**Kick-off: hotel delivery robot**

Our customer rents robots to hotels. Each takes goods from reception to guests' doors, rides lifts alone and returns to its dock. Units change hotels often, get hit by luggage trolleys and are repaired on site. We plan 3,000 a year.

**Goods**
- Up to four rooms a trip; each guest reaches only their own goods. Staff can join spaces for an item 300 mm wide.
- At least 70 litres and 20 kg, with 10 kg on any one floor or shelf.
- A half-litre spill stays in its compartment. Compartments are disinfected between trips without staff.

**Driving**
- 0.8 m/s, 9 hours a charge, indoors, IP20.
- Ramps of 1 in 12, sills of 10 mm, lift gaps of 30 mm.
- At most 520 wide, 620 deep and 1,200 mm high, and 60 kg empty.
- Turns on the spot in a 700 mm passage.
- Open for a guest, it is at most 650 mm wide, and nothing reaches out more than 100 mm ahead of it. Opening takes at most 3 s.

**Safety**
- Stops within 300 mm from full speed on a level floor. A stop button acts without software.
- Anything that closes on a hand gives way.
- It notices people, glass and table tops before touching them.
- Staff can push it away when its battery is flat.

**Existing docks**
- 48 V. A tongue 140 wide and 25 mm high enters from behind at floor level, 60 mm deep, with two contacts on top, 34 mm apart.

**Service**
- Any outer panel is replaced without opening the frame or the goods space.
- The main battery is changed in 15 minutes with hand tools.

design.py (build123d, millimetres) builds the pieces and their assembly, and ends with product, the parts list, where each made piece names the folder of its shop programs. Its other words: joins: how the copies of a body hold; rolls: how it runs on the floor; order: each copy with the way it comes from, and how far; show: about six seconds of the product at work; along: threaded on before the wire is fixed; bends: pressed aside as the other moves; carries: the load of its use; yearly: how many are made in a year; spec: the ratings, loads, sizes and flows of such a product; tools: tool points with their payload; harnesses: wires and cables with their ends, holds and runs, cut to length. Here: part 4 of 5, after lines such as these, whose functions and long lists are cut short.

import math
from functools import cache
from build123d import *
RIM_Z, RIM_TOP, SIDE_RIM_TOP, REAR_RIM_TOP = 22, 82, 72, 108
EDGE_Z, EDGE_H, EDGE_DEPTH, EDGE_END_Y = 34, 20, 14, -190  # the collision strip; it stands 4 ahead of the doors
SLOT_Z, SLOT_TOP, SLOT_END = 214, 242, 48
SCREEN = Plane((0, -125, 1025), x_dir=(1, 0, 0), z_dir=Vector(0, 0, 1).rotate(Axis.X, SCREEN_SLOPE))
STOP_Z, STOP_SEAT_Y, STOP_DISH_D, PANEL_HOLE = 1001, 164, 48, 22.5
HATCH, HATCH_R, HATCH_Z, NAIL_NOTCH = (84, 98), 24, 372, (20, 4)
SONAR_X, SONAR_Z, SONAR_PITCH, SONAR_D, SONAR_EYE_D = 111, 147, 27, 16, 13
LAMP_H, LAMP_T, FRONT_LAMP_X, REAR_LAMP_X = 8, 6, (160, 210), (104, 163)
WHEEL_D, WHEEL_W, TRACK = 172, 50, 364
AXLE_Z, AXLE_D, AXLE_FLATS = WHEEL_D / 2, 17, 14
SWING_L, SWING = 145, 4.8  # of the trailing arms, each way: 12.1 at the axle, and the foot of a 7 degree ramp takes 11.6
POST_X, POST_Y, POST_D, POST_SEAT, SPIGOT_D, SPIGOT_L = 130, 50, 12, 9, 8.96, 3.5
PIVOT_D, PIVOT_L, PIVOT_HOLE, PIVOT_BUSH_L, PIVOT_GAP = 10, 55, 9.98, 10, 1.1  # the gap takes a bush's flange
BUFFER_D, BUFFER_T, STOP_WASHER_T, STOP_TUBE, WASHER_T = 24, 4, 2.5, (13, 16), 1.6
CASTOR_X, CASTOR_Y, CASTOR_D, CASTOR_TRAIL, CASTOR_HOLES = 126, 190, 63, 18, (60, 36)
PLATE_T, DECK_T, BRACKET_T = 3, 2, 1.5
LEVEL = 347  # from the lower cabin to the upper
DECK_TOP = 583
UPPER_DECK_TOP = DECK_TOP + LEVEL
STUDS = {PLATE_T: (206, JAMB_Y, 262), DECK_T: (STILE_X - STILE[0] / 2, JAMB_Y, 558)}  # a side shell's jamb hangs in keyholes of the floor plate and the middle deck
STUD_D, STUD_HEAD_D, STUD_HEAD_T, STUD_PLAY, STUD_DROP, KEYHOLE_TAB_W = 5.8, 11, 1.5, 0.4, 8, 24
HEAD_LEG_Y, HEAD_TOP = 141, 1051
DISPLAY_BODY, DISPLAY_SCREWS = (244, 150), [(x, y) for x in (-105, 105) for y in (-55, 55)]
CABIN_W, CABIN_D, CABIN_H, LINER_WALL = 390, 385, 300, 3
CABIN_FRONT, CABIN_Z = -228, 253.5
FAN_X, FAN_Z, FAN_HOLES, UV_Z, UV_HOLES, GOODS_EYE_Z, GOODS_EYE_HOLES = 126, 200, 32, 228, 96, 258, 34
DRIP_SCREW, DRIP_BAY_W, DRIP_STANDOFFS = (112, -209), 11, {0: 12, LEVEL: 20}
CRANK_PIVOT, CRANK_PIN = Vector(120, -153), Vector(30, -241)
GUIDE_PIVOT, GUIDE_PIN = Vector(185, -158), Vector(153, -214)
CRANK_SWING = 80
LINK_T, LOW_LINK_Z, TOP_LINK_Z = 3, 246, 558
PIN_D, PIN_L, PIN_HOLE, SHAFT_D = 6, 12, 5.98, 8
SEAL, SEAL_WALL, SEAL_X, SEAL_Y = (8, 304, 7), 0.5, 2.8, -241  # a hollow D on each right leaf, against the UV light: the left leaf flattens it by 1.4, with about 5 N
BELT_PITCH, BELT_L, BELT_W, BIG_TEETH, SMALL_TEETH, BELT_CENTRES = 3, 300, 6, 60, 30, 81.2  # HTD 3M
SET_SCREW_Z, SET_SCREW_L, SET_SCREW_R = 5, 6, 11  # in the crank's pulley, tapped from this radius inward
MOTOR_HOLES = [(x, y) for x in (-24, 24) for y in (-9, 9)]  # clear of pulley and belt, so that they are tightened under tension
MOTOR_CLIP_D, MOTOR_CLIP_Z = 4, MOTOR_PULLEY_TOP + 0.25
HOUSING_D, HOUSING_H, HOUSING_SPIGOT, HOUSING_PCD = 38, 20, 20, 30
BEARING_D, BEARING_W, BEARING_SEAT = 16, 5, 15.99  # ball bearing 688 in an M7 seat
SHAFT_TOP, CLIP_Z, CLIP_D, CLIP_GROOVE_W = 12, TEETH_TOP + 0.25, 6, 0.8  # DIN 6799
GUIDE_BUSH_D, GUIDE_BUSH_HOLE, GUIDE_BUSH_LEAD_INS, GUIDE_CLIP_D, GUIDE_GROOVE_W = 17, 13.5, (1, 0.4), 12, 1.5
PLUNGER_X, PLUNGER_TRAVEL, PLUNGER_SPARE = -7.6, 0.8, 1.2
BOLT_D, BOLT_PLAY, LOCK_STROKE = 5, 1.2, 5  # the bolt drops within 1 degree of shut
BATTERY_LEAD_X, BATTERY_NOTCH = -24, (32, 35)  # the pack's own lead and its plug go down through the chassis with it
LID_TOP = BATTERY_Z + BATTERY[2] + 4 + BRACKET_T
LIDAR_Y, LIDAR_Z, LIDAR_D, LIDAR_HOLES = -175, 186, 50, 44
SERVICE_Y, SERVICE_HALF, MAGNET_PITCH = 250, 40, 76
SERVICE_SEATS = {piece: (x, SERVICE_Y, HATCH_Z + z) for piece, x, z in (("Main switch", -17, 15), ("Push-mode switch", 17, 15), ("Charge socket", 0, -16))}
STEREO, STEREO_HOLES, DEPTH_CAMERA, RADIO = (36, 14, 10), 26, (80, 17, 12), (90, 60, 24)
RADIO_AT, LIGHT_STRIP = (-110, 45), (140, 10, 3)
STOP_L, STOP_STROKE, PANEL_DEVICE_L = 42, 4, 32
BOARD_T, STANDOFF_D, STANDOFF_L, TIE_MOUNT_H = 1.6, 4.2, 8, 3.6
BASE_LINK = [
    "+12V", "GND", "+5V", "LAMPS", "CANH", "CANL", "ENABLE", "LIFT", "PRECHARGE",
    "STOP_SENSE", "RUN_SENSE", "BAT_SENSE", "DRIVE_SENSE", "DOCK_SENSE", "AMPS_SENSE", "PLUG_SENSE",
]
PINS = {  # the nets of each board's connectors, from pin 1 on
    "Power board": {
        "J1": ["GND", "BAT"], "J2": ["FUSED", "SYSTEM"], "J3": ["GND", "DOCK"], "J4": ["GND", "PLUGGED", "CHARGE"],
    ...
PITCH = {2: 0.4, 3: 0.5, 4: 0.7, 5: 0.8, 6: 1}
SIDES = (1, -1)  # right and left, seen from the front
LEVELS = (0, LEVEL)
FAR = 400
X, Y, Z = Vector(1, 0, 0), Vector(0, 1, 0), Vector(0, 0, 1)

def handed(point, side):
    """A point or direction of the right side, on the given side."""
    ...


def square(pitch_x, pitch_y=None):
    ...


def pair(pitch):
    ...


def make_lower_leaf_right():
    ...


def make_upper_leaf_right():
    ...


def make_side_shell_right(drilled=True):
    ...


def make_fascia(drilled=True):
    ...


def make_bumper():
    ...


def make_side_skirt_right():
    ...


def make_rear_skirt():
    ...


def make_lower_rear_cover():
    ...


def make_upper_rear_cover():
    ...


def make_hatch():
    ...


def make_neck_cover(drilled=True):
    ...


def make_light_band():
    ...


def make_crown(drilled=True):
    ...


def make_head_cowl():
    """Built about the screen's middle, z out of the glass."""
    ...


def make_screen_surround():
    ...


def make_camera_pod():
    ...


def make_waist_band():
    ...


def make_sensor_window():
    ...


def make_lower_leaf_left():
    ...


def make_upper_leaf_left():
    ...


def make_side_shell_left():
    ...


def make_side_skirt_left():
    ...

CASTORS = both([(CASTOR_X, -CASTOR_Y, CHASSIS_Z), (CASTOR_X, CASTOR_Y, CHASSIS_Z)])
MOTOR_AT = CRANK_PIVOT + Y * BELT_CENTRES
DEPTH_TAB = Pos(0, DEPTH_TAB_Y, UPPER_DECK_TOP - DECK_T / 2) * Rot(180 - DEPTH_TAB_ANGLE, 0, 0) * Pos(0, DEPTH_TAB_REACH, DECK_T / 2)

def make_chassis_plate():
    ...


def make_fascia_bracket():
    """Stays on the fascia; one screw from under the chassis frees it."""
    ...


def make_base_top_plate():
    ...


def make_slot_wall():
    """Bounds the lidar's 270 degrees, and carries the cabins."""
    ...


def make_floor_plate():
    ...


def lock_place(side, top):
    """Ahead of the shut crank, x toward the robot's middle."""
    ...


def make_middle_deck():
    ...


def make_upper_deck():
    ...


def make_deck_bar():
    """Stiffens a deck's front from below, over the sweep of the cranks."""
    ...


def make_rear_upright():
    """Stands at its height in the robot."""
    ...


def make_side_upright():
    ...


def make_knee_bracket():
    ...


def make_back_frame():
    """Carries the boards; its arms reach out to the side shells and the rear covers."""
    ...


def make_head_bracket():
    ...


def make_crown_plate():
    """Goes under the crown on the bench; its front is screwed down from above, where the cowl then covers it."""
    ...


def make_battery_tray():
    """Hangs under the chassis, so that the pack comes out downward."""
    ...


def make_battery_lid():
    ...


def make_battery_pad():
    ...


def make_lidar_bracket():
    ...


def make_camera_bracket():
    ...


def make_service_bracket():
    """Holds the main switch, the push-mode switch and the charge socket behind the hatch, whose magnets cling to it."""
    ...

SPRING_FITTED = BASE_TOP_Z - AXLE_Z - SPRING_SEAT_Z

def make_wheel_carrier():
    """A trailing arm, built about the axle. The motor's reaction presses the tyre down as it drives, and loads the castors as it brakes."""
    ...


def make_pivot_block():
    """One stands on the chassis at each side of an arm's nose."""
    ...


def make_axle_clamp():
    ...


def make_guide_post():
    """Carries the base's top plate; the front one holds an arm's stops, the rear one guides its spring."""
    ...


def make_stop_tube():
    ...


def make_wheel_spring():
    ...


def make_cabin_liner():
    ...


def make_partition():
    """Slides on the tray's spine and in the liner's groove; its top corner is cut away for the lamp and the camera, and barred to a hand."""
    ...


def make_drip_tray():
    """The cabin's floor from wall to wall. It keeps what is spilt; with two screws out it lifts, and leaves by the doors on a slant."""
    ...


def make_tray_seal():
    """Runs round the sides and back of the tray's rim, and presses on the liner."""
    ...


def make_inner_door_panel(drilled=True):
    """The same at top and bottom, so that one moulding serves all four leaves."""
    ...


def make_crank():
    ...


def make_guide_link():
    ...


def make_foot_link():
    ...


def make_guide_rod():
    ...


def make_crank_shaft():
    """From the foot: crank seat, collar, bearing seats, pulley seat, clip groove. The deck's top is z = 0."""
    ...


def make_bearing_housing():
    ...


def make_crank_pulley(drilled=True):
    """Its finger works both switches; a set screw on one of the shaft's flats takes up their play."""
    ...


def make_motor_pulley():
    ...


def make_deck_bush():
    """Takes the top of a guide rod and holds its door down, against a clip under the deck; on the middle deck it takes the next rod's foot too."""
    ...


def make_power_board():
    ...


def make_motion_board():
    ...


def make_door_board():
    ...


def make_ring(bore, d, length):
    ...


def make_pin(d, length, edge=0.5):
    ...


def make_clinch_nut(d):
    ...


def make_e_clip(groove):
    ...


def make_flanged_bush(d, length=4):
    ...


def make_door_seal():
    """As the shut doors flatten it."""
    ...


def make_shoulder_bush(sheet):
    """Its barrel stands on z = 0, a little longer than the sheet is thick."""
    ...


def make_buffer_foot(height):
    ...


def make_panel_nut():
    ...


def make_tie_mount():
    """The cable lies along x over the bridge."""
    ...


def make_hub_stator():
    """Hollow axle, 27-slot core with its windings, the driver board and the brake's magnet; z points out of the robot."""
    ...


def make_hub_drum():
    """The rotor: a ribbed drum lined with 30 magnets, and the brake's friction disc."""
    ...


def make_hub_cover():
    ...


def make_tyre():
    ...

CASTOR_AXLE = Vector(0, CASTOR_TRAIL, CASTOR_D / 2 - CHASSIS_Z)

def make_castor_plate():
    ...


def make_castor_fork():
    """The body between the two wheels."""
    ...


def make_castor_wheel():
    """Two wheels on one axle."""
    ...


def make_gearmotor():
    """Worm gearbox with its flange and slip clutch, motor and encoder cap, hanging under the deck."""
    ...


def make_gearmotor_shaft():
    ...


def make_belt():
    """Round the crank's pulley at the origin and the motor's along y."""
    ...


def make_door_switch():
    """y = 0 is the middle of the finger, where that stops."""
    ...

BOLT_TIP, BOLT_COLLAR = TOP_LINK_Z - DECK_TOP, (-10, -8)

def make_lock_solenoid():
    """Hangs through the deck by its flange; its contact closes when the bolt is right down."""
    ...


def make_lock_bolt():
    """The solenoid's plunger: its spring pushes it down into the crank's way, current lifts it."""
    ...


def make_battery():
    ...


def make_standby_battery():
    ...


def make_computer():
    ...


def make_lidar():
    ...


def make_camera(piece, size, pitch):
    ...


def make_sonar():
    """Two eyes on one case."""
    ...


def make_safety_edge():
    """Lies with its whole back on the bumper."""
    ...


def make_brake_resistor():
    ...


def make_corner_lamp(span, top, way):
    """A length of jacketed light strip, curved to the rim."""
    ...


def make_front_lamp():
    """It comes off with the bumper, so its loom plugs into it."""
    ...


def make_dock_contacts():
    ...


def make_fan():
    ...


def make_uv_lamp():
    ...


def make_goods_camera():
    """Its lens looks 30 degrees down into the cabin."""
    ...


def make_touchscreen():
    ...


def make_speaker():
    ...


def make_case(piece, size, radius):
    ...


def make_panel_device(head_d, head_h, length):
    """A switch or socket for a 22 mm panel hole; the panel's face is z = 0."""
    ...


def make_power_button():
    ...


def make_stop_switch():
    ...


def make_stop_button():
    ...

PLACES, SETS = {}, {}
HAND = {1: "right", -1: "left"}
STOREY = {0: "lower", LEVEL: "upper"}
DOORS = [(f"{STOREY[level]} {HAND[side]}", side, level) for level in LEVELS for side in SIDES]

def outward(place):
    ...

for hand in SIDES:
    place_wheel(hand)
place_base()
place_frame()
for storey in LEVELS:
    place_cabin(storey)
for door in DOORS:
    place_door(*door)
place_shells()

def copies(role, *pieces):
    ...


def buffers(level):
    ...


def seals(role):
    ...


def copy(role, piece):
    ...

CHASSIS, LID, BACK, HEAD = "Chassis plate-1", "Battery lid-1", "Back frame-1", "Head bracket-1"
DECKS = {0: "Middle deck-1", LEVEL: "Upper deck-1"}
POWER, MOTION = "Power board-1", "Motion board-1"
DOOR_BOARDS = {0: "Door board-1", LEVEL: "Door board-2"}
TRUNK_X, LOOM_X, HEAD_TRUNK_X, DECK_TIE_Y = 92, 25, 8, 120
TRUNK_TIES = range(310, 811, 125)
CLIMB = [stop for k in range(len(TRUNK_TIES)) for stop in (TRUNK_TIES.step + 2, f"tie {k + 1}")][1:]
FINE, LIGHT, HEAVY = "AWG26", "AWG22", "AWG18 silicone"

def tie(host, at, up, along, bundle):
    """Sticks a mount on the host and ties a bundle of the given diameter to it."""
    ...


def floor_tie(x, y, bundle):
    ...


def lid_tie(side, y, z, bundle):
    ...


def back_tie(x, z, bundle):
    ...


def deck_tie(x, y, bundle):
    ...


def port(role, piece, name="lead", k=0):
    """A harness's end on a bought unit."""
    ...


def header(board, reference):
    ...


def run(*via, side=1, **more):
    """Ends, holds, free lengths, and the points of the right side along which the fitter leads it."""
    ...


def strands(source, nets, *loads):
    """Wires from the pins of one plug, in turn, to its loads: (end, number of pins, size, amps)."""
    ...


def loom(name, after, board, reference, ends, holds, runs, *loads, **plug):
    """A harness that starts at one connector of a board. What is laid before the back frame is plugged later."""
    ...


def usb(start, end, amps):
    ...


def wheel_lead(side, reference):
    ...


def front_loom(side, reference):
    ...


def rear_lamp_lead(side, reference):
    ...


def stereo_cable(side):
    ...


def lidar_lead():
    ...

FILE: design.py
def lead(name, after, board, reference, end, hold, way, count, size, amps):
    """One run from a board to one far end, by way of a tie at most."""
    return loom(name, after, board, reference, {"far": end}, {"tie": hold} if hold else {}, [way], ("far", count, size, amps))


def charge_lead():
    way = run("far", 62, (-1, 200, 344), "tie", 76, (-9, 220, 276), "board")
    harness = lead("Charge lead", "@service panel", POWER, "J4", port("service", "Charge socket"), back_tie(-4, 310, 4.6), way, 3, HEAVY, 2)
    harness["wires"][PINS["Power board"]["J4"].index("PLUGGED")][3:] = f"{LIGHT} violet", 0.01
    return harness


def single_leads():
    return [
        lead("Battery lead", "@battery", POWER, "J1", port("base", "Battery"), floor_tie(BATTERY_LEAD_X, 205, 7.4),
             run("far", 82, "tie", 123, (BATTERY_LEAD_X, 244, 96), (BATTERY_LEAD_X, 252, 128), "board"), 2, "AWG14 silicone", 13),
        lead("Switch lead", "@service panel", POWER, "J2", port("service", "Main switch"), back_tie(-24, 316, 5.8),
             run("far", 90, (-18, 200, 376), (-23, 195, 345), "tie", 92, (-28, 230, 280), "board"), 2, "AWG16 silicone", 13),
        lead("Push-mode lead", "@service panel", POWER, "J13", port("service", "Push-mode switch"), back_tie(16, 316, 4),
             run("far", 90, (17, 200, 376), (16, 195, 345), "tie", 80, (10, 218, 276), "board", cover="twisted"), 4, LIGHT, 0.9),
        lead("Standby lead", POWER, POWER, "J14", port("base", "Standby battery"), None,
             run("far", 100, (-94, 226, 165), (-74, 224, 181), "board", cover="twisted"), 2, LIGHT, 0.83),
        lead("Dock lead", POWER, POWER, "J3", port("base", "Dock contacts"), None, run("far", 95, (1, 232, 126), "board"), 2, HEAVY, 2),
        charge_lead(),
        lead("Base link", POWER, POWER, "J7", header(MOTION, "J1"), floor_tie(26, 184, 6.4),
             run("far", 145, (28, 128, 164), (27, 148, 120), "tie", 120, (25, 226, 98), (24, 230, 132), "board", cover="braid"), len(BASE_LINK), LIGHT, 1.6),
        lead("Resistor lead", POWER, POWER, "J12", port("base", "Brake resistor"), None,
             run("far", 145, (78, 226, 90), (82, 214, 120), (84, 216, 170), (72, 222, 181), "board", cover="twisted"), 2, "AWG22 silicone", 1.2),
        lead("Computer lead", "@lidar", MOTION, "J2", port("base", "Computer", "supply"), None,
             run("board", 80, (32, 36, 162), (32, 14, 150), "far", cover="twisted"), 4, LIGHT, 1.5),
        lead("Door link", POWER, DOOR_BOARDS[0], "J2", header(DOOR_BOARDS[LEVEL], "J1"), None, run("board", 60, (-36, 226, 699), "far", cover="twisted"), 5, LIGHT, 0.8),
    ]


def door_loom(role, side, level):
    top = DECK_TOP + level
    ties = {"rear": (LOOM_X, DECK_TIE_Y, Y, 4.6), "middle": (LOOM_X + 10, 0, Y, 4.6), "front": (48, -135, Y, 2.4), "cross": (92, -32, X, 2), "outer": (160, -100, Y, 2)}
    holds = {name: tie(DECKS[level], (side * x, y, top), Z, along, bundle) for name, (x, y, along, bundle) in ties.items()}
    ends = {"motor": port(role, "Gearmotor", "socket"), "lock": port(role, "Lock solenoid"), "shut": port(role, "Door switch"), "open": port(role, "Door switch", k=1)}
    if level:
        holds["back"] = back_tie(side * 34, 797, 4.6)
        way_in = [50, (34, 216, 779), "back", 210, (30, 190, 880), (LOOM_X, 176, top)]
    else:
        way_in = [145, (32, 222, 616), (LOOM_X, 196, top + 8)]
    runs = [
        run("board", *way_in, "rear", 122, "middle", side=side, cover="braid"),
        run("middle", 85, (44, -52, top + 12), "motor", side=side),
        run("middle", 140, (32, -70, top + 5), "front", 55, (62, -160, top + 4), "shut", side=side),
        run("front", 90, (46, -180, top + 5), (47, -202, top + 4), "lock", side=side),
        run("middle", 80, (52, -28, top + 5), "cross", 118, (146, -48, top + 6), "outer", 90, (165, -160, top + 3), "open", side=side),
    ]
    reference = "J3" if (side > 0) != bool(level) else "J4"  # the upper board stands on its head
    loads = ("motor", 6, FINE, 0.2), ("lock", 4, FINE, 0.17), ("shut", 2, FINE, 0.01), ("open", 2, FINE, 0.01)
    return loom(f"Door loom {role}", "@upper deck" if level else "@middle deck", DOOR_BOARDS[level], reference, ends, holds, runs, *loads, keyed=f"label {reference}")


def cabin_loom(level):
    role, fan_z = STOREY[level], CABIN_Z + level + FAN_Z
    ends = {"right": port(role, "Fan"), "left": port(role, "Fan", k=1), "lamp": port(role, "UV lamp", "socket")}
    if level:
        hold, runs = back_tie(0, 797, 3), [run("board", 45, (0, 212, 780), "tie", 45, (0, 196, 818), "lamp")]
        way = (50, 212, fan_z + 40), (112, 190, fan_z + 48)
    else:
        hold, runs = back_tie(0, 549, 3), [run("board", 95, (0, 216, 610), "tie", 85, (10, 198, 500), "lamp")]
        way = (50, 210, fan_z + 66), (112, 200, fan_z + 52)
    runs += [run("tie", 188, *way, HAND[side], side=side, cover="twisted") for side in SIDES]
    loads = ("right", 2, FINE, 0.04), ("left", 2, FINE, 0.04), ("lamp", 2, FINE, 0.13)
    return loom(f"Cabin loom {role}", POWER, DOOR_BOARDS[level], "J5", ends, {"tie": hold}, runs, *loads)


def power_trunk():
    """Climbs the right edge of the back frame."""
    ends = {"head": header(POWER, "J9"), "doors": header(DOOR_BOARDS[0], "J1"), "screen": port("head", "Touchscreen", "supply"), "stop": port("head", "Stop switch")}
    holds = {f"tie {k}": back_tie(TRUNK_X, z, 6.4) for k, z in enumerate(TRUNK_TIES, 1)}
    holds |= {"deck": deck_tie(HEAD_TRUNK_X, DECK_TIE_Y, 5.2), "front": deck_tie(HEAD_TRUNK_X, 0, 3.2)}
    runs = [
        run("board", 136, (36, 226, 244), (80, 202, 280), "tie 1"),
        run("head", 120, (56, 220, 238), (86, 198, 280), "tie 1"),
        run(*CLIMB, 230, (70, 204, 860), (16, 200, 896), (HEAD_TRUNK_X, 178, UPPER_DECK_TOP), "deck", cover="braid"),
        run("tie 3", 168, (80, 208, 630), (46, 226, 678), "doors"),
        run("deck", 123, "front", 168, (24, -50, 956), "screen"),
        run("deck", 164, (6, 64, 956), (2, 74, 992), "stop"),
    ]
    trunk = loom("Trunk", POWER, POWER, "J8", ends, holds, runs, ("doors", 5, LIGHT, 1.5))
    trunk["wires"] += strands("head", PINS["Power board"]["J9"], ("screen", 2, LIGHT, 1.2), ("stop", 4, LIGHT, 0.84))
    return trunk


def data_trunk():
    """Climbs the left edge, away from the power wiring."""
    tails = {"network": 130, "depth": 105, "lower": 85, "upper": 62}
    ends = {name: port("base", "Computer", name) for name in tails}
    ends |= {"screen": port("head", "Touchscreen", "network"), "pod": port("head", "Depth camera", "socket")}
    ends |= {f"{role} eye": port(role, "Goods camera", "socket") for role in STOREY.values()}
    holds = {f"tie {k}": back_tie(-TRUNK_X, z, 8.4) for k, z in enumerate(TRUNK_TIES, 1)}
    holds |= {"fork": {"at": [-98, 14, 140], "along": list(Y)}, "lid": lid_tie(-1, 104, 114, 8.4)}
    holds |= {"deck": deck_tie(-HEAD_TRUNK_X, DECK_TIE_Y, 7.6), "middle": deck_tie(-HEAD_TRUNK_X, 10, 7.6), "front": deck_tie(0, -132, 3)}
    runs = [
        *(run(name, length, (-94, ends[name]["at"][1] + 12, 142), "fork") for name, length in tails.items()),
        run("fork", 105, "lid", 285, (-106, 166, 120), (-112, 204, 170), *CLIMB, cover="braid"),
        run("tie 5", 232, (-72, 200, 864), (-16, 202, 894), (-HEAD_TRUNK_X, 178, UPPER_DECK_TOP), "deck", 112, "middle", cover="braid"),
        run("tie 2", 165, (-72, 214, 486), (-16, 214, 508), "lower eye"),
        run("tie 5", 150, (-76, 214, 846), (-16, 214, 857), "upper eye"),
        run("middle", 160, (-14, -50, 950), "screen"),
        run("middle", 145, "front", 130, (0, -192, 946), (0, -236, 955), "pod"),
    ]
    cables = [{"kind": "slim Cat6", "d": 3.8, "from": "network", "to": "screen"}, usb("depth", "pod", 0.4), usb("lower", "lower eye", 0.1), usb("upper", "upper eye", 0.1)]
    return {"name": "Data trunk", "after": POWER, "ends": ends, "holds": holds, "runs": runs, "cables": cables}


def head_loom():
    nets = ["RIGHT_SOUND1", "RIGHT_SOUND2", "LEFT_SOUND1", "LEFT_SOUND2", "+12V", "STRIP", "WAKE", "GND", "+5V", "GND", "SERIAL_OUT", "SERIAL_IN"]
    ends = {"screen": port("head", "Touchscreen", "head"), "right": port("head", "Speaker"), "left": port("head", "Speaker", k=1)}
    ends |= {"strip": port("head", "Light strip"), "button": port("crown", "Power button", "socket"), "radio": port("head", "Lift radio", "socket")}
    holds = {"tie": tie(HEAD, (-34, 0, HEAD_TOP - BRACKET_T), -Z, Y, 4.6)}
    runs = [
        run("screen", 125, (-42, -76, 1004), (-36, -30, 1030), "tie", cover="braid"),
        run("tie", 215, (-10, 40, 1020), (80, 76, 984), "right", cover="twisted"),
        run("tie", 165, (-46, 40, 1020), (-96, 86, 984), "left", cover="twisted"),
        run("tie", 165, (-30, 100, 1030), (-26, 134, 1016), "strip", cover="twisted"),
        run("tie", 148, (-24, 34, 1006), (-12, 60, 1000), "button", cover="twisted"),
        run("tie", 140, (-36, 36, 1016), (-42, 44, 960), "radio"),
    ]
    loads = [(end, 2, FINE, amps) for end, amps in (("right", 0.5), ("left", 0.5), ("strip", 0.13), ("button", 0.01))] + [("radio", 4, FINE, 0.2)]
    return {"name": "Head loom", "after": "@head bracket", "ends": ends, "holds": holds, "runs": runs, "wires": strands("screen", nets, *loads)}


HARNESSES = [
    *single_leads(), lidar_lead(), power_trunk(), data_trunk(), head_loom(),
    *map(wheel_lead, SIDES, ("J5", "J6")), *map(front_loom, SIDES, ("J3", "J4")), *map(rear_lamp_lead, SIDES, ("J10", "J11")), *map(stereo_cable, SIDES),
    *(door_loom(*door) for door in DOORS), *map(cabin_loom, LEVELS),
]


# ================================================================ order of assembly
def put(names, way=None, travel=FAR):
    step = {"put": [names] if isinstance(names, str) else list(names)}
    return step if way is None else {**step, "from": [round(v, 6) for v in Vector(way)], "travel": travel}


def seat_all(role, piece, travel=20, sense=1):
    """Steps that bring copies in along their own axes, one step a direction."""
    ways = {}
    for name, place in SETS.get((piece, role), []):
        ways.setdefault(tuple(round(sense * v, 6) + 0 for v in outward(place)), []).append(name)
    return [put(names, way, travel) for way, names in ways.items()]


def group(name, steps, way, travel=FAR):
    return [{"group": name, "steps": steps}, put("@" + name, way, travel)]


CLINCHED = {  # the nuts pressed into each sheet: role, thread
    CHASSIS: [("castors", 5), *((role, 4) for role in ("dock", "lidar", "stereo", "bumper", "rear skirt", "side skirts"))],
    LID: [("battery", 5), ("lid", 5), ("computer", 3)],
    "Base top plate-1": [("floor", 5), ("shell fronts", 4)],
    DECKS[0]: [("middle deck", 5), ("waist", 4)],
    DECKS[LEVEL]: [("head", 4), ("speakers", 3)],
    BACK: [("lower cover", 4), ("upper cover", 4), ("shell rears", 4), ("service", 3)],
    HEAD: [("crown", 4)],
    **{copy(hand, "Knee bracket"): [(f"{hand} knee", 4)] for hand in HAND.values()},
}


def with_nuts(sheet):
    return [put(sheet), *(step for role, d in CLINCHED[sheet] for step in seat_all(role, f"Clinch nut M{d}", 10))]


def wheel_steps(side):
    role = HAND[side]
    arm = [put(copies(role, "Wheel carrier")), *seat_all(role, "Pivot pin", 80)]
    for name, bearing, (bush, place) in zip(("inner", "outer"), copies(role, "Pivot block"), SETS["Pivot bush", role]):
        arm += group(f"{role} {name} pivot", [put(bearing), put(bush, outward(place), 20)], -outward(place))
    arm += [put(copies(role, "Hub stator", "Hub drum", "Hub cover", "Hub bearing", "Tyre"), -Z), put(copies(role, "Axle clamp"), -Z), *seat_all(role, "Screw M6x20")]
    return [
        put(copies(f"{role} droop", "Rubber washer"), Z),
        *group(f"{role} wheel unit", arm, Z),
        put(copies(f"{role} bump", "Rubber washer"), Z),
        put(copies(role, "Washer M12"), Z),
        put(copies(role, "Stop tube", "Wheel spring"), Z),
    ]


def base_steps():
    lid = [*with_nuts(LID), *seat_all("lid", "Standoff M3x8", sense=-1), put("Battery pad-1", -Z)]
    lidar = [put("Lidar bracket-1"), put("Lidar-1", Z), *seat_all("lidar", "Screw M3x6")]
    stereo = [put("Camera bracket-1"), *seat_all("right", "Stereo camera"), *seat_all("left", "Stereo camera"), *seat_all("stereo", "Screw M3x6")]
    return [
        *with_nuts(CHASSIS),
        put("Dock contacts-1", -Z),
        *seat_all("dock", "Screw M4x10"),
        put("Brake resistor-1", Z),
        *seat_all("resistor", "Screw M3x6"),
        *(put(copies(role, "Guide post"), Z) for role in HAND.values()),
        *seat_all("post feet", "Washer M6"),
        *seat_all("post feet", "Screw M6x16"),
        *wheel_steps(1),
        *wheel_steps(-1),
        *seat_all("pivots", "Screw M5x12"),
        *(put(unit, -Z) for unit in zip(*(copies("base", piece) for piece in ("Castor plate", "Castor fork", "Castor wheel")))),
        *seat_all("castors", "Screw M5x10"),
        *group("battery lid", lid, Z),
        *seat_all("lid", "Screw M5x8"),
        *seat_all(CHASSIS, "Tie mount"),
        *seat_all(LID, "Tie mount"),
        *group("battery", [put("Battery tray-1"), put("Battery-1", Z)], -Z),
        *seat_all("battery", "Screw M5x10"),
        put(["Computer-1", "Motion board-1"], Z),
        *seat_all("computer", "Screw M3x5"),
        *seat_all("motion board", "Screw M3x6"),
        *group("stereo cameras", stereo, Z),
        *seat_all("stereo", "Screw M4x8"),
        *group("lidar", lidar, Z),
        *seat_all("lidar", "Screw M4x8"),
        put(copies("frame", "Rear upright"), Z),
        *seat_all("upright feet", "Screw M6x16"),
        *group("base top", with_nuts("Base top plate-1"), Z, 800),
        *seat_all("post heads", "Screw M6x16"),
        *seat_all("base top", "Screw M5x12"),
        put("Slot wall-1", Z, 800),
        *seat_all("floor", "Spacer"),
    ]


def leaf_group(role, leaf):
    low_link, top_link = copies(role, "Foot link", "Guide link")
    skin_steps = [put(leaf), put(copies(role, "Inner door panel"), Y), *seat_all(role, "Tapping screw 4.2x13"), *seat_all(role, "Pin bush", 8), *seat_all(role, "Door seal")]
    steps = [put(copies(role, "Guide rod")), put(low_link, -Z), put(top_link, Z), *group(f"{role} leaf", skin_steps, -Y), *seat_all(f"{role} guide", "Link pin", 14, -1)]
    return group(f"{role} door", steps, Z, 800)


def clip_on(role, piece):
    """Steps that push E-clips into their grooves."""
    return [put(name, -place.x_axis.direction, 20) for name, place in SETS[piece, role]]


def drive_steps(role):
    upper, lower = zip(copies(role, "Bearing inner ring"), copies(role, "Bearing outer ring"))
    crank = [put(copies(role, "Crank shaft")), put(copies(role, "Crank"), -Z), *seat_all(f"{role} crank", "Link pin")]
    crank += [put(lower, Z), put(copies(role, "Bearing housing"), Z), put(upper, Z)]  # on the press, with the shaft's foot on the anvil and a fork under the lower outer ring
    return [
        *group(f"{role} crank", crank, -Z),
        *seat_all(role, "Countersunk screw M3x6"),
        put(copies(role, "Lock solenoid", "Lock bolt"), Z),
        *seat_all(f"{role} lock", "Screw M3x8"),
        put(copies(role, "Crank pulley"), Z),
        *seat_all(role, "Set screw", 28),
        *clip_on(role, "E-clip"),
        put(copies(role, "Gearmotor", "Gearmotor shaft"), -Z),
        *seat_all(f"{role} motor", "Screw M3x6"),  # left slack, and tightened once the belt is drawn taut
        put(copies(role, "Belt"), Z),
        put(copies(role, "Motor pulley"), Z),
        *clip_on(role, "Motor clip"),
        *(put(unit, Z) for unit in zip(copies(role, "Door switch"), copies(role, "Switch plunger"))),
        *seat_all(role, "Screw M2x10"),
    ]


def cabin_steps(level):
    role = STOREY[level]
    liner = [
        put(copies(role, "Cabin liner")),
        *group(f"{role} tray", [put(copies(role, "Drip tray")), put(copies(role, "Tray seal"), Y)], -Y),
        put(copies(role, "Partition"), -Y),
        put(copies(role, "Fan", "UV lamp", "Goods camera"), Y),
        *seat_all(role, "Tapping screw 2.9x16"),
    ]
    doors = [step for hand in HAND.values() for step in leaf_group(f"{role} {hand}", f"{role.title()} leaf {hand}-1")]
    return [put(buffers(level), Z), *group(f"{role} cabin", liner, Z, 800), *seat_all(f"{role} tray", "Screw M3x8", 40), *doors]


def tray_standoffs(level):
    return copies(STOREY[level], f"Standoff M3x{DRIP_STANDOFFS[level]}")


def deck_steps(level):
    role = STOREY[level]
    drives = [step for hand in HAND.values() for step in drive_steps(f"{role} {hand}")]
    bar = [put(copies(role, "Deck bar"), -Z), *seat_all(f"{role} bar", "Screw M3x6")]
    sheet = with_nuts(DECKS[level]) + ([] if level else [put(tray_standoffs(LEVEL), -Z, 30)])
    return [*sheet, *bar, *seat_all(role, "Deck bush", 30), *clip_on(role, "Bush clip"), *drives, *seat_all(DECKS[level], "Tie mount")]


def tower_steps():
    floor = [put("Floor plate-1"), put(tray_standoffs(0), -Z, 30), *seat_all("floor", "Rod bush"), put(copies("frame", "Side upright"), Z), *seat_all("side uprights", "Screw M5x12")]
    upper = [*deck_steps(LEVEL), put("Depth camera-1", outward(DEPTH_TAB), 12), *seat_all("depth camera", "Screw M3x6")]
    service = [put("Service bracket-1"), put(copies("service", *SERVICE_SEATS), Y), put(copies("service", "Panel nut"), -Y)]
    back = [*with_nuts(BACK), *seat_all("back", "Standoff M3x8", sense=-1), *seat_all(BACK, "Tie mount")]
    return [
        *group("floor", floor, Z, 800),
        *seat_all("floor", "Screw M5x40", 50),
        *seat_all("floor", "Screw M5x12"),
        *cabin_steps(0),
        *group("middle deck", deck_steps(0), Z),
        *seat_all("middle deck", "Screw M5x12"),
        *seat_all("middle deck", "Screw M5x16", 30),
        put("Waist band-1", Z),
        *seat_all("waist", "Screw M4x8"),
        *cabin_steps(LEVEL),
        *(step for side, hand in HAND.items() for step in group(f"{hand} knee", with_nuts(copy(hand, "Knee bracket")), X * side)),
        *seat_all("knees", "Screw M5x12"),
        *group("upper deck", upper, Z),
        *seat_all("upper deck", "Screw M6x16"),
        *(step for hand in HAND.values() for step in seat_all(f"{hand} knee", "Screw M4x8")),
        *group("back frame", back, Y),
        *seat_all("back", "Screw M5x12"),
        *seat_all("liners", "Tapping screw 4.2x13"),
        {"put": ["Standby battery-1"], "path": [[0, 0, 30], [0, FAR, 0]]},
        *seat_all("standby", "Screw M3x6"),
        put(copies("frame", "Power board", "Door board"), Y),
        *seat_all("back boards", "Screw M3x6"),
        *group("service panel", service, Y),
        *seat_all("service", "Screw M3x6"),
        put([*copies("head", "Speaker"), "Lift radio-1"], Z),
        *seat_all("speakers", "Screw M3x6"),
    ]


def side_shell_steps(side):
    hand = HAND[side]
    studs = [step for piece in (*(f"Shoulder bush {t}" for t in STUDS), "Tapping screw 4.2x13") for step in seat_all(f"{hand} studs", piece)]
    return [
        {"group": f"{hand} side shell", "steps": [put(f"Side shell {hand}-1"), *studs]},
        {"put": [f"@{hand} side shell"], "path": [[0, 0, STUD_DROP], [side * FAR, 0, 0]]},
    ]


def shell_steps():
    tapping = "Tapping screw 4.2x13"
    fascia = [put("Fascia-1"), *seat_all("fascia", "Sensor window", 6)]
    for role in HAND.values():
        fascia += seat_all(role, "Sensor sleeve") + seat_all(role, "Ultrasonic sensor", sense=-1)
    for hand, bracket, nut in zip(HAND.values(), copies("fascia", "Fascia bracket"), copies("fascia", "Clinch nut M5")):
        fascia += group(f"{hand} fascia bracket", [put(bracket), put(nut, Z, 10)], Y)
    fascia += seat_all("fascia", tapping)
    upper_cover = [put("Upper rear cover-1"), *seat_all("upper cover", "Magnet", sense=-1)]
    neck_steps = [put("Neck cover-1"), put(["Stop switch-1", "Stop button-1"], Y), put(copies("stop", "Panel nut"), -Y)]
    crown = [put("Crown-1"), *seat_all("crown", "Power button", 50), *seat_all("crown", "Panel nut", 50, -1), put("Crown plate-1", -Z), *seat_all("crown", tapping)]
    bracket = [
        *with_nuts(HEAD),
        *seat_all("head", "Standoff M3x14", sense=-1),
        *seat_all(HEAD, "Tie mount"),
        put("Light strip-1", Y),
        *group("neck", neck_steps, Y),
        *seat_all("neck", tapping),
        put("Light band-1", (Y + Z).normalized()),
        *seat_all("band", tapping),
        put("Touchscreen-1", SCREEN.z_dir),
        *seat_all("screen", "Screw M3x6"),
    ]
    return [
        *side_shell_steps(1),
        *side_shell_steps(-1),
        *seat_all("side shells", tapping),
        *seat_all("shell fronts", "Screw M4x8"),
        *seat_all("shell rears", "Screw M4x8"),
        *group("fascia", fascia, -Y),
        *seat_all("fascia", "Screw M5x10"),
        put("Camera pod-1", -Y),
        *seat_all("pod", tapping),
        {"group": "head bracket", "steps": bracket},
        {"put": ["@head bracket"], "path": [[0, 70, 25], [0, 0, FAR]]},  # the neck's tips slide under the side shells' arms
        *seat_all("head", "Screw M4x8"),
        *group("crown", crown, Z),
        *seat_all("crown", "Screw M4x8"),
        put("Head cowl-1", SCREEN.z_dir),
        *seat_all("cowl", "Countersunk screw M3x8"),
        put("Screen surround-1", SCREEN.z_dir),
        *group("upper rear cover", upper_cover, Y),
        *seat_all("upper cover", "Screw M4x8"),
        *group("bumper", [put("Bumper-1"), put("Safety edge-1", -Y), put(copies("rim", "Front lamp"), Z)], -Y),
        *seat_all("bumper", "Screw M4x10", 40),
        put("Side skirt right-1", X),
        put("Side skirt left-1", -X),
        *seat_all("side skirts", "Screw M4x10", 40),
        *group("rear skirt", [put("Rear skirt-1"), put(copies("rim", "Rear lamp"), Z)], Y),
        *seat_all("rear skirt", "Screw M4x10", 40),
        put("Lower rear cover-1", Y),
        *seat_all("lower cover", "Screw M4x8", 80),
        *group("hatch", [put("Hatch-1"), *seat_all("hatch", "Magnet", sense=-1)], Y),
    ]


# ================================================================ what moves
def mechanism():
    """Bodies, joints, couples and drives."""
    m = {"bodies": {"frame": ["Chassis plate-1"]}, "joints": [], "loops": [], "couples": [], "drives": [], "springs": [], "stops": [], "followers": []}

    def joint(name, kind, on, moves, members, at, axis, **more):
        m["bodies"][moves] = members
        m["joints"].append({"name": name, "type": kind, "on": on, "moves": moves, "at": list(Vector(at)), "axis": list(axis), **more})

    for side, role in HAND.items():
        axle, carrier = (side * TRACK / 2, 0, AXLE_Z), f"{role} carrier"
        members = copies(role, "Wheel carrier", "Pivot pin", "Axle clamp", "Screw M6x20", "Hub stator")
        joint(f"{role} suspension", "hinge", "frame", carrier, members, (side * POST_X, -SWING_L, AXLE_Z), X, range=[-SWING, SWING], holds_by="load")
        joint(f"{role} wheel", "hinge", carrier, f"{role} rotor", copies(role, "Hub drum", "Hub cover", "Hub bearing", "Tyre"), axle, X)
        m["drives"].append({"joint": f"{role} wheel", "by": copies(role, "Hub stator", "Hub drum"), "rated": 7, "peak": 18, "speed": 533, "brake": True})
        for end, at in (("droop", -SWING), ("bump", SWING)):
            m["stops"].append({"joint": f"{role} suspension", "at": at, "between": [copy(role, "Wheel carrier"), copy(f"{role} {end}", "Rubber washer")]})
        for name, place in SETS["Wheel spring", role]:
            m["springs"].append({"copy": name, "from": [carrier, list(place.position)], "to": ["frame", list(place.position + Z * SPRING_FITTED)]})
    for k, castor in enumerate(CASTORS, 1):
        joint(f"castor {k} swivel", "hinge", "frame", f"castor {k} fork", [f"Castor fork-{k}"], castor - Z * 10, Z)
        joint(f"castor {k} roll", "hinge", f"castor {k} fork", f"castor {k} wheel", [f"Castor wheel-{k}"], castor + CASTOR_AXLE, X)
    for role, side, level in DOORS:
        up, link_z, top = Z * side, Z * (TOP_LINK_Z + level), DECK_TOP + level
        lock = lock_place(side, top)
        crank = copies(role, "Crank shaft", "Crank", "Crank pulley", "Set screw", "E-clip", "Bearing inner ring") + copies(f"{role} crank", "Link pin")
        leaf = [f"{STOREY[level].title()} leaf {HAND[side]}-1", *copies(role, "Inner door panel", "Tapping screw 4.2x13", "Pin bush"), *seals(role)]
        guide = copies(role, "Guide rod", "Foot link", "Guide link") + copies(f"{role} guide", "Link pin")
        joint(f"{role} lock", "slide", "frame", f"{role} bolt", copies(role, "Lock bolt"), lock.position + Z * BOLT_COLLAR[0], Z, range=[0, LOCK_STROKE])
        joint(f"{role} door", "hinge", "frame", f"{role} crank", crank, handed(CRANK_PIVOT, side) + Z * (top - HOUSING_H / 2), up, range=[0, CRANK_SWING], after={f"{role} lock": LOCK_STROKE})
        joint(f"{role} leaf pin", "hinge", f"{role} crank", f"{role} leaf", leaf, handed(CRANK_PIN, side) + link_z, up)
        joint(f"{role} guide pivot", "hinge", "frame", f"{role} guide", guide, handed(GUIDE_PIVOT, side) + link_z, up)
        joint(f"{role} motor", "hinge", "frame", f"{role} motor shaft", copies(role, "Gearmotor shaft", "Motor pulley", "Motor clip"), handed(MOTOR_AT, side) + Z * top, up)
        for end, (plunger, place), stroke in zip(("shut", "open"), SETS["Switch plunger", role], ([-PLUNGER_TRAVEL, PLUNGER_SPARE], [0, PLUNGER_TRAVEL + PLUNGER_SPARE])):
            joint(f"{role} {end} switch", "slide", "frame", f"{role} {end} plunger", [plunger], place.position, outward(place), range=stroke)
            m["followers"].append({"joint": f"{role} {end} switch", "between": [plunger, copy(role, "Crank pulley")], "toward": -1})
        m["loops"].append({"between": [f"{role} leaf", f"{role} guide"], "at": list(handed(GUIDE_PIN, side) + link_z), "axis": list(up)})
        m["couples"].append({"follows": f"{role} motor", "drive": f"{role} door", "between": copies(role, "Motor pulley", "Crank pulley"), "belt": copy(role, "Belt")})
        m["drives"].append({"joint": f"{role} door", "by": copies(role, "Gearmotor", "Gearmotor shaft"), "rated": 1.9, "peak": 2.8, "speed": 36})  # the peak is the driver's current limit
        m["drives"].append({"joint": f"{role} lock", "by": copies(role, "Lock solenoid", "Lock bolt"), "rated": 1, "peak": 3, "speed": 50})
    hatch = ["Hatch-1", *copies("hatch", "Magnet")]
    joint("service hatch", "slide", "frame", "hatch", hatch, (0, SERVICE_Y, HATCH_Z), Y, range=[0, 120], loose=True, holds_by=[hatch[1], "Service bracket-1"])
    joint("stop button", "slide", "frame", "mushroom", ["Stop button-1"], (0, STOP_SEAT_Y, STOP_Z), -Y, range=[0, STOP_STROKE], holds_by=["Stop switch-1", "Stop button-1"])
    for level, role in STOREY.items():
        opened = {f"{role} {hand} {name}": value for hand in HAND.values() for name, value in (("lock", LOCK_STROKE), ("door", CRANK_SWING))}
        joint(f"{role} partition", "slide", "frame", f"{role} divider", copies(role, "Partition"), (0, 0, CABIN_Z + level), -Y, range=[0, CABIN_D], comes_out=True, after=opened)
    return m


def joins():
    pairs = []

    def join(how, host, names):
        pairs.extend([name, host, how] for name in names)

    for role in HAND.values():
        join("press", copy(role, "Wheel carrier"), copies(role, "Pivot pin"))
        for bearing, bush in zip(copies(role, "Pivot block"), copies(role, "Pivot bush")):
            join("press", bearing, [bush])
        join("press", "Fascia-1", copies(role, "Sensor sleeve"))
        join("press", copy(role, "Ultrasonic sensor"), copies(role, "Sensor sleeve"))
        join("press", copy(role, "Guide post"), [copy(f"{role} {end}", "Rubber washer") for end in ("droop", "bump")])
    for role, side, level in DOORS:
        join("weld", copy(role, "Crank shaft"), copies(role, "Crank"))  # TIG, in a jig
        join("weld", copy(role, "Guide rod"), copies(role, "Foot link", "Guide link"))
        join("press", copy(role, "Crank"), copies(f"{role} crank", "Link pin"))
        for link, pin in zip(copies(role, "Foot link", "Guide link"), copies(f"{role} guide", "Link pin")):
            join("press", link, [pin])
        join("press", copy(role, "Inner door panel"), copies(role, "Pin bush"))
        join("press", copy(role, "Bearing housing"), copies(role, "Bearing outer ring"))
        join("press", copy(role, "Crank shaft"), copies(role, "Bearing inner ring"))  # a j6 push fit between collar and clip
        join("glue", copy(role, "Inner door panel"), [f"{STOREY[level].title()} leaf {HAND[side]}-1", *seals(role)])
    for sheet, nuts in CLINCHED.items():
        join("press", sheet, [name for role, d in nuts for name in copies(role, f"Clinch nut M{d}")])
    for bracket, nut in zip(copies("fascia", "Fascia bracket"), copies("fascia", "Clinch nut M5")):
        join("press", bracket, [nut])
    for level, role in STOREY.items():
        join("press", DECKS[level], copies(role, "Deck bush"))
        join("press", DECKS[0] if level else "Floor plate-1", tray_standoffs(level))
        join("glue", copy(role, "Drip tray"), copies(role, "Tray seal"))
    join("press", "Floor plate-1", copies("floor", "Rod bush"))
    join("press", "Back frame-1", copies("back", "Standoff M3x8"))
    join("press", "Battery lid-1", copies("lid", "Standoff M3x8"))
    join("press", "Head bracket-1", copies("head", "Standoff M3x14"))
    join("glue", "Upper rear cover-1", copies("upper cover", "Magnet"))
    join("glue", "Hatch-1", copies("hatch", "Magnet"))
    # the rest are self-adhesive, or go on with acrylic foam tape
    join("glue", "Battery lid-1", ["Battery pad-1"])
    join("glue", "Bumper-1", ["Safety edge-1"])
    join("glue", "Fascia-1", copies("fascia", "Sensor window"))
    join("glue", "Bumper-1", copies("rim", "Front lamp"))
    join("glue", "Rear skirt-1", copies("rim", "Rear lamp"))
    join("glue", "Floor plate-1", buffers(0))
    join("glue", "Middle deck-1", buffers(LEVEL))
    join("glue", "Upper deck-1", ["Lift radio-1"])
    join("glue", "Head bracket-1", ["Light strip-1"])
    join("glue", "Head cowl-1", ["Screen surround-1"])  # stretch-release tape: it covers the cowl's screws
    for host in (CHASSIS, LID, BACK, HEAD, *DECKS.values()):
        join("glue", host, copies(host, "Tie mount"))
    return pairs


def show():
    locks, doors = ([f"{role} {name}" for role, _, _ in DOORS] for name in ("lock", "door"))
    return [
        {"move": {"roll": 600}, "seconds": 1.5},
        {"move": dict.fromkeys(locks, LOCK_STROKE), "seconds": 0.2},
        {"move": dict.fromkeys(doors, CRANK_SWING), "seconds": 2.4},
        {"light": True, "seconds": 0.6},
        {"move": dict.fromkeys(doors, 0), "seconds": 2.4},
        {"move": dict.fromkeys(locks, 0), "seconds": 0.2},
    ]


# ================================================================ list of pieces
WHITE, BLACK = "#f0eeea paint", "#141416 plastic"
MADE = {
    ("ABS", WHITE): [
        "Lower leaf right", "Lower leaf left", "Upper leaf right", "Upper leaf left", "Side shell right", "Side shell left",
        "Fascia", "Lower rear cover", "Upper rear cover", "Hatch", "Neck cover", "Crown", "Head cowl",
    ],
    ("ABS", BLACK): ["Waist band", "Bumper", "Side skirt right", "Side skirt left", "Rear skirt"],
    ("ASA", "#c9cacc plastic"): ["Cabin liner", "Drip tray", "Partition", "Inner door panel"],
    ("PC", BLACK): ["Camera pod"],
    ("PC", "#a9aec6 plastic"): ["Light band"],
    ("acrylic", "#08080a plastic"): ["Screen surround", "Sensor window"],
    ("acetal (POM)", "white plastic"): ["Deck bush"],
    ("sintered steel", "blackened steel"): ["Crank pulley", "Motor pulley"],
    ("mild steel S235", "black paint"): ["Chassis plate"],
    ("mild steel S235", "zinc steel"): ["Fascia bracket", "Deck bar"],
    ("structural steel S355", "zinc steel"): ["Axle clamp", "Foot link", "Guide link", "Guide rod"],
    ("galvanised steel DX51D", "zinc steel"): [
        "Middle deck", "Upper deck", "Knee bracket", "Back frame", "Head bracket", "Battery tray", "Battery lid", "Lidar bracket", "Camera bracket", "Service bracket",
    ],
    ("aluminium 5052-H32", "#8c8c8c paint"): ["Base top plate", "Floor plate"],
    ("aluminium 5052-H32", "aluminium"): ["Crown plate"],
    ("aluminium 6061-T4", "#8c8c8c paint"): ["Slot wall"],
    ("aluminium 6063-T6", "aluminium"): ["Rear upright", "Side upright", "Stop tube"],
    ("aluminium 6061-T6", "aluminium"): ["Wheel carrier", "Pivot block", "Bearing housing"],
    ("stainless steel 304", "stainless steel"): ["Crank", "Crank shaft"],
    ("free-cutting steel 11SMnPb30", "zinc steel"): ["Guide post"],
    ("spring steel", "blackened steel"): ["Wheel spring"],
    ("foam", "black foam"): ["Battery pad"],
    ("FR4", "green"): ["Power board", "Motion board", "Door board"],
}


def unit(name, grams, finish, material="ABS", **more):
    return {"bought": name, "grams": grams, "finish": finish, "material": material, **more}


def m3_threads(points, depth, start=0):
    return [{"male": False, "d": 3, "pitch": PITCH[3], "from": [x, y, start], "to": [x, y, depth]} for x, y in points]


def panel_thread(male, length):
    return [{"male": male, "d": 22, "pitch": 1, "from": [0, 0, 0], "to": [0, 0, -length]}]


HUB_MOTOR = "servo hub motor 48 V 200 W, 7 N m, 172 mm tyre, with 4096-count encoder, CAN driver and spring-applied 5 N m brake, IP65"
CASTOR = f"twin-wheel ball-race swivel castor {CASTOR_D} mm, 50 kg"
GEARMOTOR = "worm gear motor 24 V 4 W, 12 rpm, 1 N m, with Hall encoder and a slip clutch of 1.5 N m at its output"
SOLENOID = f"flanged pull solenoid actuator 24 V 4 W, {LOCK_STROKE} mm stroke, with return spring and bolt contact"
MICROSWITCH = "sealed subminiature microswitch with leads, 30 V 0.1 A"
STOP_SWITCH = "emergency stop switch 22 mm, 2 NC with positive opening, twist release"
STANDARDS = {"Buffer": "FOOT", "Clinch": "CLINCH", "Countersunk": "ISO10642", "Standoff": "STANDOFF", "Tapping": "TAPPING"}
BOUGHT = {
    "Hub stator": unit(HUB_MOTOR, 1800, "copper", "steel"),
    "Hub drum": unit(HUB_MOTOR, 890, "aluminium", "aluminium"),
    "Hub cover": unit(HUB_MOTOR, 150, "aluminium", "aluminium"),
    "Hub bearing": unit(HUB_MOTOR, 40, "steel", "steel"),
    "Tyre": unit(HUB_MOTOR, 420, "dark grey rubber", "rubber"),
    "Castor plate": unit(CASTOR, 85, "zinc steel", "steel"),
    "Castor fork": unit(CASTOR, 65, "aluminium", "aluminium"),
    "Castor wheel": unit(CASTOR, 90, "dark grey plastic", "PA6"),
    "Gearmotor": unit(GEARMOTOR, 165, "zinc steel", "steel", threads=m3_threads(MOTOR_HOLES, -8, -DECK_T)),
    "Gearmotor shaft": unit(GEARMOTOR, 8, "steel", "steel"),
    "Lock solenoid": unit(SOLENOID, 30, "zinc steel", "steel"),
    "Lock bolt": unit(SOLENOID, 2.9, "steel", "steel"),
    "Belt": unit(f"toothed belt HTD {BELT_L}-3M-{BELT_W}", 5, "black rubber", "rubber"),
    "Door switch": unit(MICROSWITCH, 3, BLACK),
    "Switch plunger": unit(MICROSWITCH, 0.02, "red plastic", "acetal (POM)"),
    "Battery": unit("lithium-ion battery pack 48 V 12 Ah with protection board (BMS), fuse, thermistor and lead", 4000, "#2456a8 plastic"),
    "Standby battery": unit("NiMH battery pack 12 V 0.8 Ah with resettable fuse and lead", 140, BLACK),
    "Computer": unit("fanless navigation computer 12 V 12 W", 420, "#303236 paint", "aluminium"),
    "Lidar": unit("scanning lidar sensor 25 m, 5 V 2 W", 170, BLACK, "aluminium", threads=m3_threads(square(LIDAR_HOLES), 5)),
    "Stereo camera": unit("stereo vision camera, USB, 5 V 1 W", 15, BLACK, "aluminium", threads=m3_threads(pair(STEREO_HOLES), 6)),
    "Depth camera": unit("depth camera, USB, 5 V 2 W", 35, BLACK, "aluminium", threads=m3_threads(pair(LIDAR_HOLES), 6)),
    "Goods camera": unit("wide-angle camera module, USB, 5 V 0.5 W", 12, BLACK),
    "Ultrasonic sensor": unit("ultrasonic sensor 5 V 0.1 W, two eyes", 20, BLACK),
    "Safety edge": unit(f"self-adhesive pressure-sensitive safety edge switch {EDGE_H} x {EDGE_DEPTH}, 2 mm to switch, 8.2 kilohm", 110, "black rubber", "rubber"),
    "Brake resistor": unit("aluminium-housed brake resistor 47 ohm, size HS50, with leads", 35, "aluminium", "aluminium"),
    "Front lamp": unit("PVC-jacketed LED light strip 12 V 0.5 W, 8 x 6, 105 long, with a socket", 6, "#2a2f66 plastic", "PVC"),
    "Rear lamp": unit("PVC-jacketed LED light strip 12 V 0.3 W, 8 x 6, 60 long", 4, "#2a2f8c plastic", "PVC"),
    "Light strip": unit("self-adhesive LED strip 12 V 1.5 W", 5, "white plastic"),
    "Dock contacts": unit("sprung charging contact block, 2 poles, 5 mm stroke, 60 V 10 A", 140, BLACK),
    "Fan": unit("fan 40 x 10, 24 V 1 W", 15, BLACK),
    "UV lamp": unit("UV-C LED lamp 24 V 3 W", 30, "aluminium", "aluminium"),
    "Touchscreen": unit("Android touchscreen module 1280 x 800, 12 V 8 W, with Wi-Fi, 4G and amplifier", 620, "#1c74d4 plastic", "aluminium", threads=m3_threads(DISPLAY_SCREWS, 6)),
    "Speaker": unit("box speaker 4 ohm 3 W", 60, BLACK),
    "Lift radio": unit("lift-call radio box 5 V 1 W", 90, "grey plastic"),
    "Stop switch": unit(STOP_SWITCH, 35, "#d8b49a plastic", threads=panel_thread(True, 14)),
    "Stop button": unit(STOP_SWITCH, 10, "#d8222a plastic"),
    "Power button": unit("flat push button 22 mm, 24 V 1 A, with a socket", 25, "dark grey plastic", threads=panel_thread(True, 14)),
    "Main switch": unit("latching main switch 22 mm, 60 V 20 A", 35, "stainless steel", "steel", threads=panel_thread(True, 14)),
    "Push-mode switch": unit("latching push button 22 mm, 1 NO and 1 NC, 24 V 3 A", 30, "stainless steel", "steel", threads=panel_thread(True, 14)),
    "Charge socket": unit("charge socket 22 mm, 2 poles and a pilot contact, 60 V 5 A", 25, BLACK, "steel", threads=panel_thread(True, 14)),
    "Panel nut": unit("panel nut M22x1", 4, "nickel", "brass", threads=panel_thread(False, 3)),

    "Door seal": unit(f"self-adhesive hollow D sealing strip {SEAL[0]} x {SEAL[2]}, wall {SEAL_WALL}, silicone 40 Shore A", 4, "black rubber", "silicone", flexible=True),
    "Tray seal": unit("self-adhesive closed-cell EPDM sponge sealing strip 5 x 3", 2, "black foam", "foam"),
    **{f"Shoulder bush {t}": unit(f"nylon shoulder bush 4.3 x {STUD_D} x {t + STUD_PLAY}, flange {STUD_HEAD_D}", 0.2, "white plastic", "PA6") for t in STUDS},
    "Pin bush": unit("polymer flanged bush 6 x 8 x 4", 0.2, "dark grey plastic", "PA6"),
    "Rod bush": unit("polymer flanged bush 8 x 10 x 4", 0.3, "dark grey plastic", "PA6"),
    "Pivot bush": unit("polymer flanged bush 10 x 12 x 10", 0.6, "dark grey plastic", "PA6"),
    "Spacer": unit("aluminium spacer 5.3 x 10 x 28", 4, "aluminium", "aluminium"),
    "Rubber washer": unit(f"rubber washer {POST_D} x {BUFFER_D} x {BUFFER_T}", 1.6, "black rubber", "rubber"),
    "Sensor sleeve": unit("rubber sleeve 13 x 16 x 5", 0.5, "black rubber", "rubber"),
    "Tie mount": unit("self-adhesive cable tie mount 13 x 13", 0.3, "white plastic", "PA6"),
    "Bearing inner ring": {"bought": "BEARING 688"},
    "Bearing outer ring": {"bought": "BEARING 688"},
    "Link pin": {"bought": f"ISO2338 {PIN_D}x{PIN_L}"},
    "Pivot pin": {"bought": f"ISO2338 {PIVOT_D}x{PIVOT_L}"},
    "Set screw": {"bought": f"ISO4026 M3x{SET_SCREW_L}"},
    "E-clip": {"bought": f"DIN6799 {CLIP_D}"},
    "Motor clip": {"bought": f"DIN6799 {MOTOR_CLIP_D}"},
    "Bush clip": {"bought": f"DIN6799 {GUIDE_CLIP_D}"},
    "Washer M6": {"bought": "ISO7089 M6"},
    "Washer M12": {"bought": "ISO7089 M12"},
    "Magnet": {"bought": "MAGNET 8x3"},
    # every machine screw is bought with a locking patch to DIN 267-28
    "Screw M2x10": {"bought": "ISO4762 M2x10"},
    **{name: {"bought": f"{standard} {name.split()[-1]}"} for start, standard in STANDARDS.items() for name in PLACES if name.startswith(start)},
    **{name: {"bought": f"ISO7380 {name.split()[-1]}", "finish": "blackened steel"} for name in PLACES if name.startswith("Screw") and name != "Screw M2x10"},
}


def all_of(piece, shape):
    return [place * shape for place in PLACES[piece]]


if __name__ == "__main__":
    here = Location()
    assembly = Compound(children=[
        here * make_chassis_plate(),  # Chassis plate-1
        here * make_base_top_plate(),  # Base top plate-1
        here * make_slot_wall(),  # Slot wall-1
        here * make_floor_plate(),  # Floor plate-1
        here * make_middle_deck(),  # Middle deck-1
        here * make_upper_deck(),  # Upper deck-1
        here * make_back_frame(),  # Back frame-1
        here * make_head_bracket(),  # Head bracket-1
        here * make_crown_plate(),  # Crown plate-1
        here * make_battery_tray(),  # Battery tray-1
        here * make_battery_lid(),  # Battery lid-1
        here * make_lidar_bracket(),  # Lidar bracket-1
        here * make_camera_bracket(),  # Camera bracket-1
        here * make_service_bracket(),  # Service bracket-1
        here * make_lower_leaf_right(),  # Lower leaf right-1
        here * make_lower_leaf_left(),  # Lower leaf left-1
        here * make_upper_leaf_right(),  # Upper leaf right-1
        here * make_upper_leaf_left(),  # Upper leaf left-1
        here * make_side_shell_right(),  # Side shell right-1
        here * make_side_shell_left(),  # Side shell left-1
        here * make_fascia(),  # Fascia-1
        here * make_bumper(),  # Bumper-1
        here * make_side_skirt_right(),  # Side skirt right-1
        here * make_side_skirt_left(),  # Side skirt left-1
        here * make_rear_skirt(),  # Rear skirt-1
        here * make_lower_rear_cover(),  # Lower rear cover-1
        here * make_upper_rear_cover(),  # Upper rear cover-1
        here * make_hatch(),  # Hatch-1
        here * make_neck_cover(),  # Neck cover-1
        here * make_light_band(),  # Light band-1
        here * make_crown(),  # Crown-1
        here * make_camera_pod(),  # Camera pod-1
        here * make_waist_band(),  # Waist band-1
        SCREEN.location * make_head_cowl(),  # Head cowl-1
        SCREEN.location * make_screen_surround(),  # Screen surround-1
        Pos(0, 0, LID_TOP - BRACKET_T - 6) * make_battery_pad(),  # Battery pad-1
        *all_of("Sensor window", make_sensor_window()),  # Sensor window
        *all_of("Rear upright", make_rear_upright()),  # Rear upright
        *all_of("Side upright", make_side_upright()),  # Side upright
        *all_of("Knee bracket", make_knee_bracket()),  # Knee bracket
        *all_of("Wheel carrier", make_wheel_carrier()),  # Wheel carrier
        *all_of("Pivot block", make_pivot_block()),  # Pivot block
        *all_of("Stop tube", make_stop_tube()),  # Stop tube
        *all_of("Axle clamp", make_axle_clamp()),  # Axle clamp
        *all_of("Guide post", make_guide_post()),  # Guide post
        *all_of("Wheel spring", make_wheel_spring()),  # Wheel spring
        *all_of("Cabin liner", make_cabin_liner()),  # Cabin liner
        *all_of("Partition", make_partition()),  # Partition
        *all_of("Drip tray", make_drip_tray()),  # Drip tray
        *all_of("Inner door panel", make_inner_door_panel()),  # Inner door panel
        *all_of("Crank", make_crank()),  # Crank
        *all_of("Crank shaft", make_crank_shaft()),  # Crank shaft
        *all_of("Foot link", make_foot_link()),  # Foot link
        *all_of("Guide link", make_guide_link()),  # Guide link
        *all_of("Guide rod", make_guide_rod()),  # Guide rod
        *all_of("Bearing housing", make_bearing_housing()),  # Bearing housing
        *all_of("Crank pulley", make_crank_pulley()),  # Crank pulley
        *all_of("Motor pulley", make_motor_pulley()),  # Motor pulley
        *all_of("Deck bush", make_deck_bush()),  # Deck bush
        *all_of("Deck bar", make_deck_bar()),  # Deck bar
        *all_of("Fascia bracket", make_fascia_bracket()),  # Fascia bracket
        *all_of("Spacer", make_ring(5.3, 10, SLOT_TOP - SLOT_Z)),  # Spacer
        *all_of("Power board", make_power_board()),  # Power board
        *all_of("Motion board", make_motion_board()),  # Motion board
        *all_of("Door board", make_door_board()),  # Door board
        *all_of("Safety edge", make_safety_edge()),  # Safety edge
        *all_of("Brake resistor", make_brake_resistor()),  # Brake resistor
        *all_of("Touchscreen", make_touchscreen()),  # Touchscreen
        *all_of("Battery", make_battery()),  # Battery
        *all_of("Standby battery", make_standby_battery()),  # Standby battery
        *all_of("Computer", make_computer()),  # Computer
        *all_of("Lidar", make_lidar()),  # Lidar
        *all_of("Dock contacts", make_dock_contacts()),  # Dock contacts
        *all_of("Depth camera", make_camera("Depth camera", DEPTH_CAMERA, LIDAR_HOLES)),  # Depth camera
        *all_of("Lift radio", make_case("Lift radio", RADIO, 5)),  # Lift radio
        *all_of("Light strip", make_case("Light strip", LIGHT_STRIP, 1)),  # Light strip
        *all_of("Stop switch", make_stop_switch()),  # Stop switch
        *all_of("Stop button", make_stop_button()),  # Stop button
        *all_of("Hub stator", make_hub_stator()),  # Hub stator
        *all_of("Hub drum", make_hub_drum()),  # Hub drum
        *all_of("Hub cover", make_hub_cover()),  # Hub cover
        *all_of("Tyre", make_tyre()),  # Tyre
        *all_of("Castor plate", make_castor_plate()),  # Castor plate
        *all_of("Castor fork", make_castor_fork()),  # Castor fork
        *all_of("Castor wheel", make_castor_wheel()),  # Castor wheel
        *all_of("Gearmotor", make_gearmotor()),  # Gearmotor
        *all_of("Gearmotor shaft", make_gearmotor_shaft()),  # Gearmotor shaft
        *all_of("Belt", make_belt()),  # Belt
        *all_of("Door switch", make_door_switch()),  # Door switch
        *all_of("Lock solenoid", make_lock_solenoid()),  # Lock solenoid
        *all_of("Lock bolt", make_lock_bolt()),  # Lock bolt
        *all_of("Fan", make_fan()),  # Fan
        *all_of("UV lamp", make_uv_lamp()),  # UV lamp
        *all_of("Goods camera", make_goods_camera()),  # Goods camera
        *all_of("Speaker", make_speaker()),  # Speaker
        *all_of("Panel nut", make_panel_nut()),  # Panel nut
        *all_of("Tie mount", make_tie_mount()),  # Tie mount
        *all_of("E-clip", make_e_clip(CLIP_D)),  # E-clip
        *all_of("Motor clip", make_e_clip(MOTOR_CLIP_D)),  # Motor clip
        *all_of("Bush clip", make_e_clip(GUIDE_CLIP_D)),  # Bush clip
        *all_of("Door seal", make_door_seal()),  # Door seal
        *all_of("Tray seal", make_tray_seal()),  # Tray seal
        *all_of("Shoulder bush 2", make_shoulder_bush(DECK_T)),  # Shoulder bush 2
        *all_of("Shoulder bush 3", make_shoulder_bush(PLATE_T)),  # Shoulder bush 3
        *all_of("Hub bearing", make_ring(AXLE_D + 0.1, 35, 10)),  # Hub bearing
        *all_of("Stereo camera", make_camera("Stereo camera", STEREO, STEREO_HOLES)),  # Stereo camera
        *all_of("Ultrasonic sensor", make_sonar()),  # Ultrasonic sensor
        *all_of("Front lamp", make_front_lamp()),  # Front lamp
        *all_of("Rear lamp", make_corner_lamp(REAR_LAMP_X, REAR_RIM_TOP, 1)),  # Rear lamp
        *all_of("Power button", make_power_button()),  # Power button
        *all_of("Main switch", make_panel_device(26, 4, PANEL_DEVICE_L)),  # Main switch
        *all_of("Push-mode switch", make_panel_device(26, 4, PANEL_DEVICE_L)),  # Push-mode switch
        *all_of("Charge socket", make_panel_device(26, 6, PANEL_DEVICE_L)),  # Charge socket
        *all_of("Pivot pin", make_pin(PIVOT_D, PIVOT_L, 1)),  # Pivot pin
        *all_of("Pivot bush", make_flanged_bush(PIVOT_D, PIVOT_BUSH_L)),  # Pivot bush
        *all_of("Rubber washer", make_ring(POST_D - 0.5, BUFFER_D, BUFFER_T)),  # Rubber washer
        *all_of("Sensor sleeve", make_ring(SONAR_EYE_D - 0.4, SONAR_D + 0.4, 5)),  # Sensor sleeve
        *all_of("Switch plunger", make_pin(2, 5, 0.3)),  # Switch plunger
        *all_of("Pin bush", make_flanged_bush(PIN_D)),  # Pin bush
        *all_of("Rod bush", make_flanged_bush(SHAFT_D)),  # Rod bush
        *all_of("Buffer 20x6", make_buffer_foot(6)),  # Buffer 20x6
        *all_of("Buffer 20x8", make_buffer_foot(8)),  # Buffer 20x8
        *all_of("Buffer 20x15", make_buffer_foot(15)),  # Buffer 20x15
        *all_of("Buffer 20x17", make_buffer_foot(17)),  # Buffer 20x17
        *all_of("Bearing inner ring", make_ring(SHAFT_D, 10.6, BEARING_W)),  # Bearing inner ring
        *all_of("Bearing outer ring", make_ring(10.7, BEARING_D, BEARING_W)),  # Bearing outer ring
        *all_of("Link pin", make_pin(PIN_D, PIN_L)),  # Link pin
        *all_of("Magnet", make_pin(8, 3, 0.2)),  # Magnet
        *all_of("Washer M6", make_ring(6.4, 12, WASHER_T)),  # Washer M6
        *all_of("Washer M12", make_ring(13, 24, STOP_WASHER_T)),  # Washer M12
        *all_of("Clinch nut M3", make_clinch_nut(3)),  # Clinch nut M3
        *all_of("Clinch nut M4", make_clinch_nut(4)),  # Clinch nut M4
        *all_of("Clinch nut M5", make_clinch_nut(5)),  # Clinch nut M5
        *all_of("Standoff M3x8", make_ring(3, STANDOFF_D, STANDOFF_L)),  # Standoff M3x8
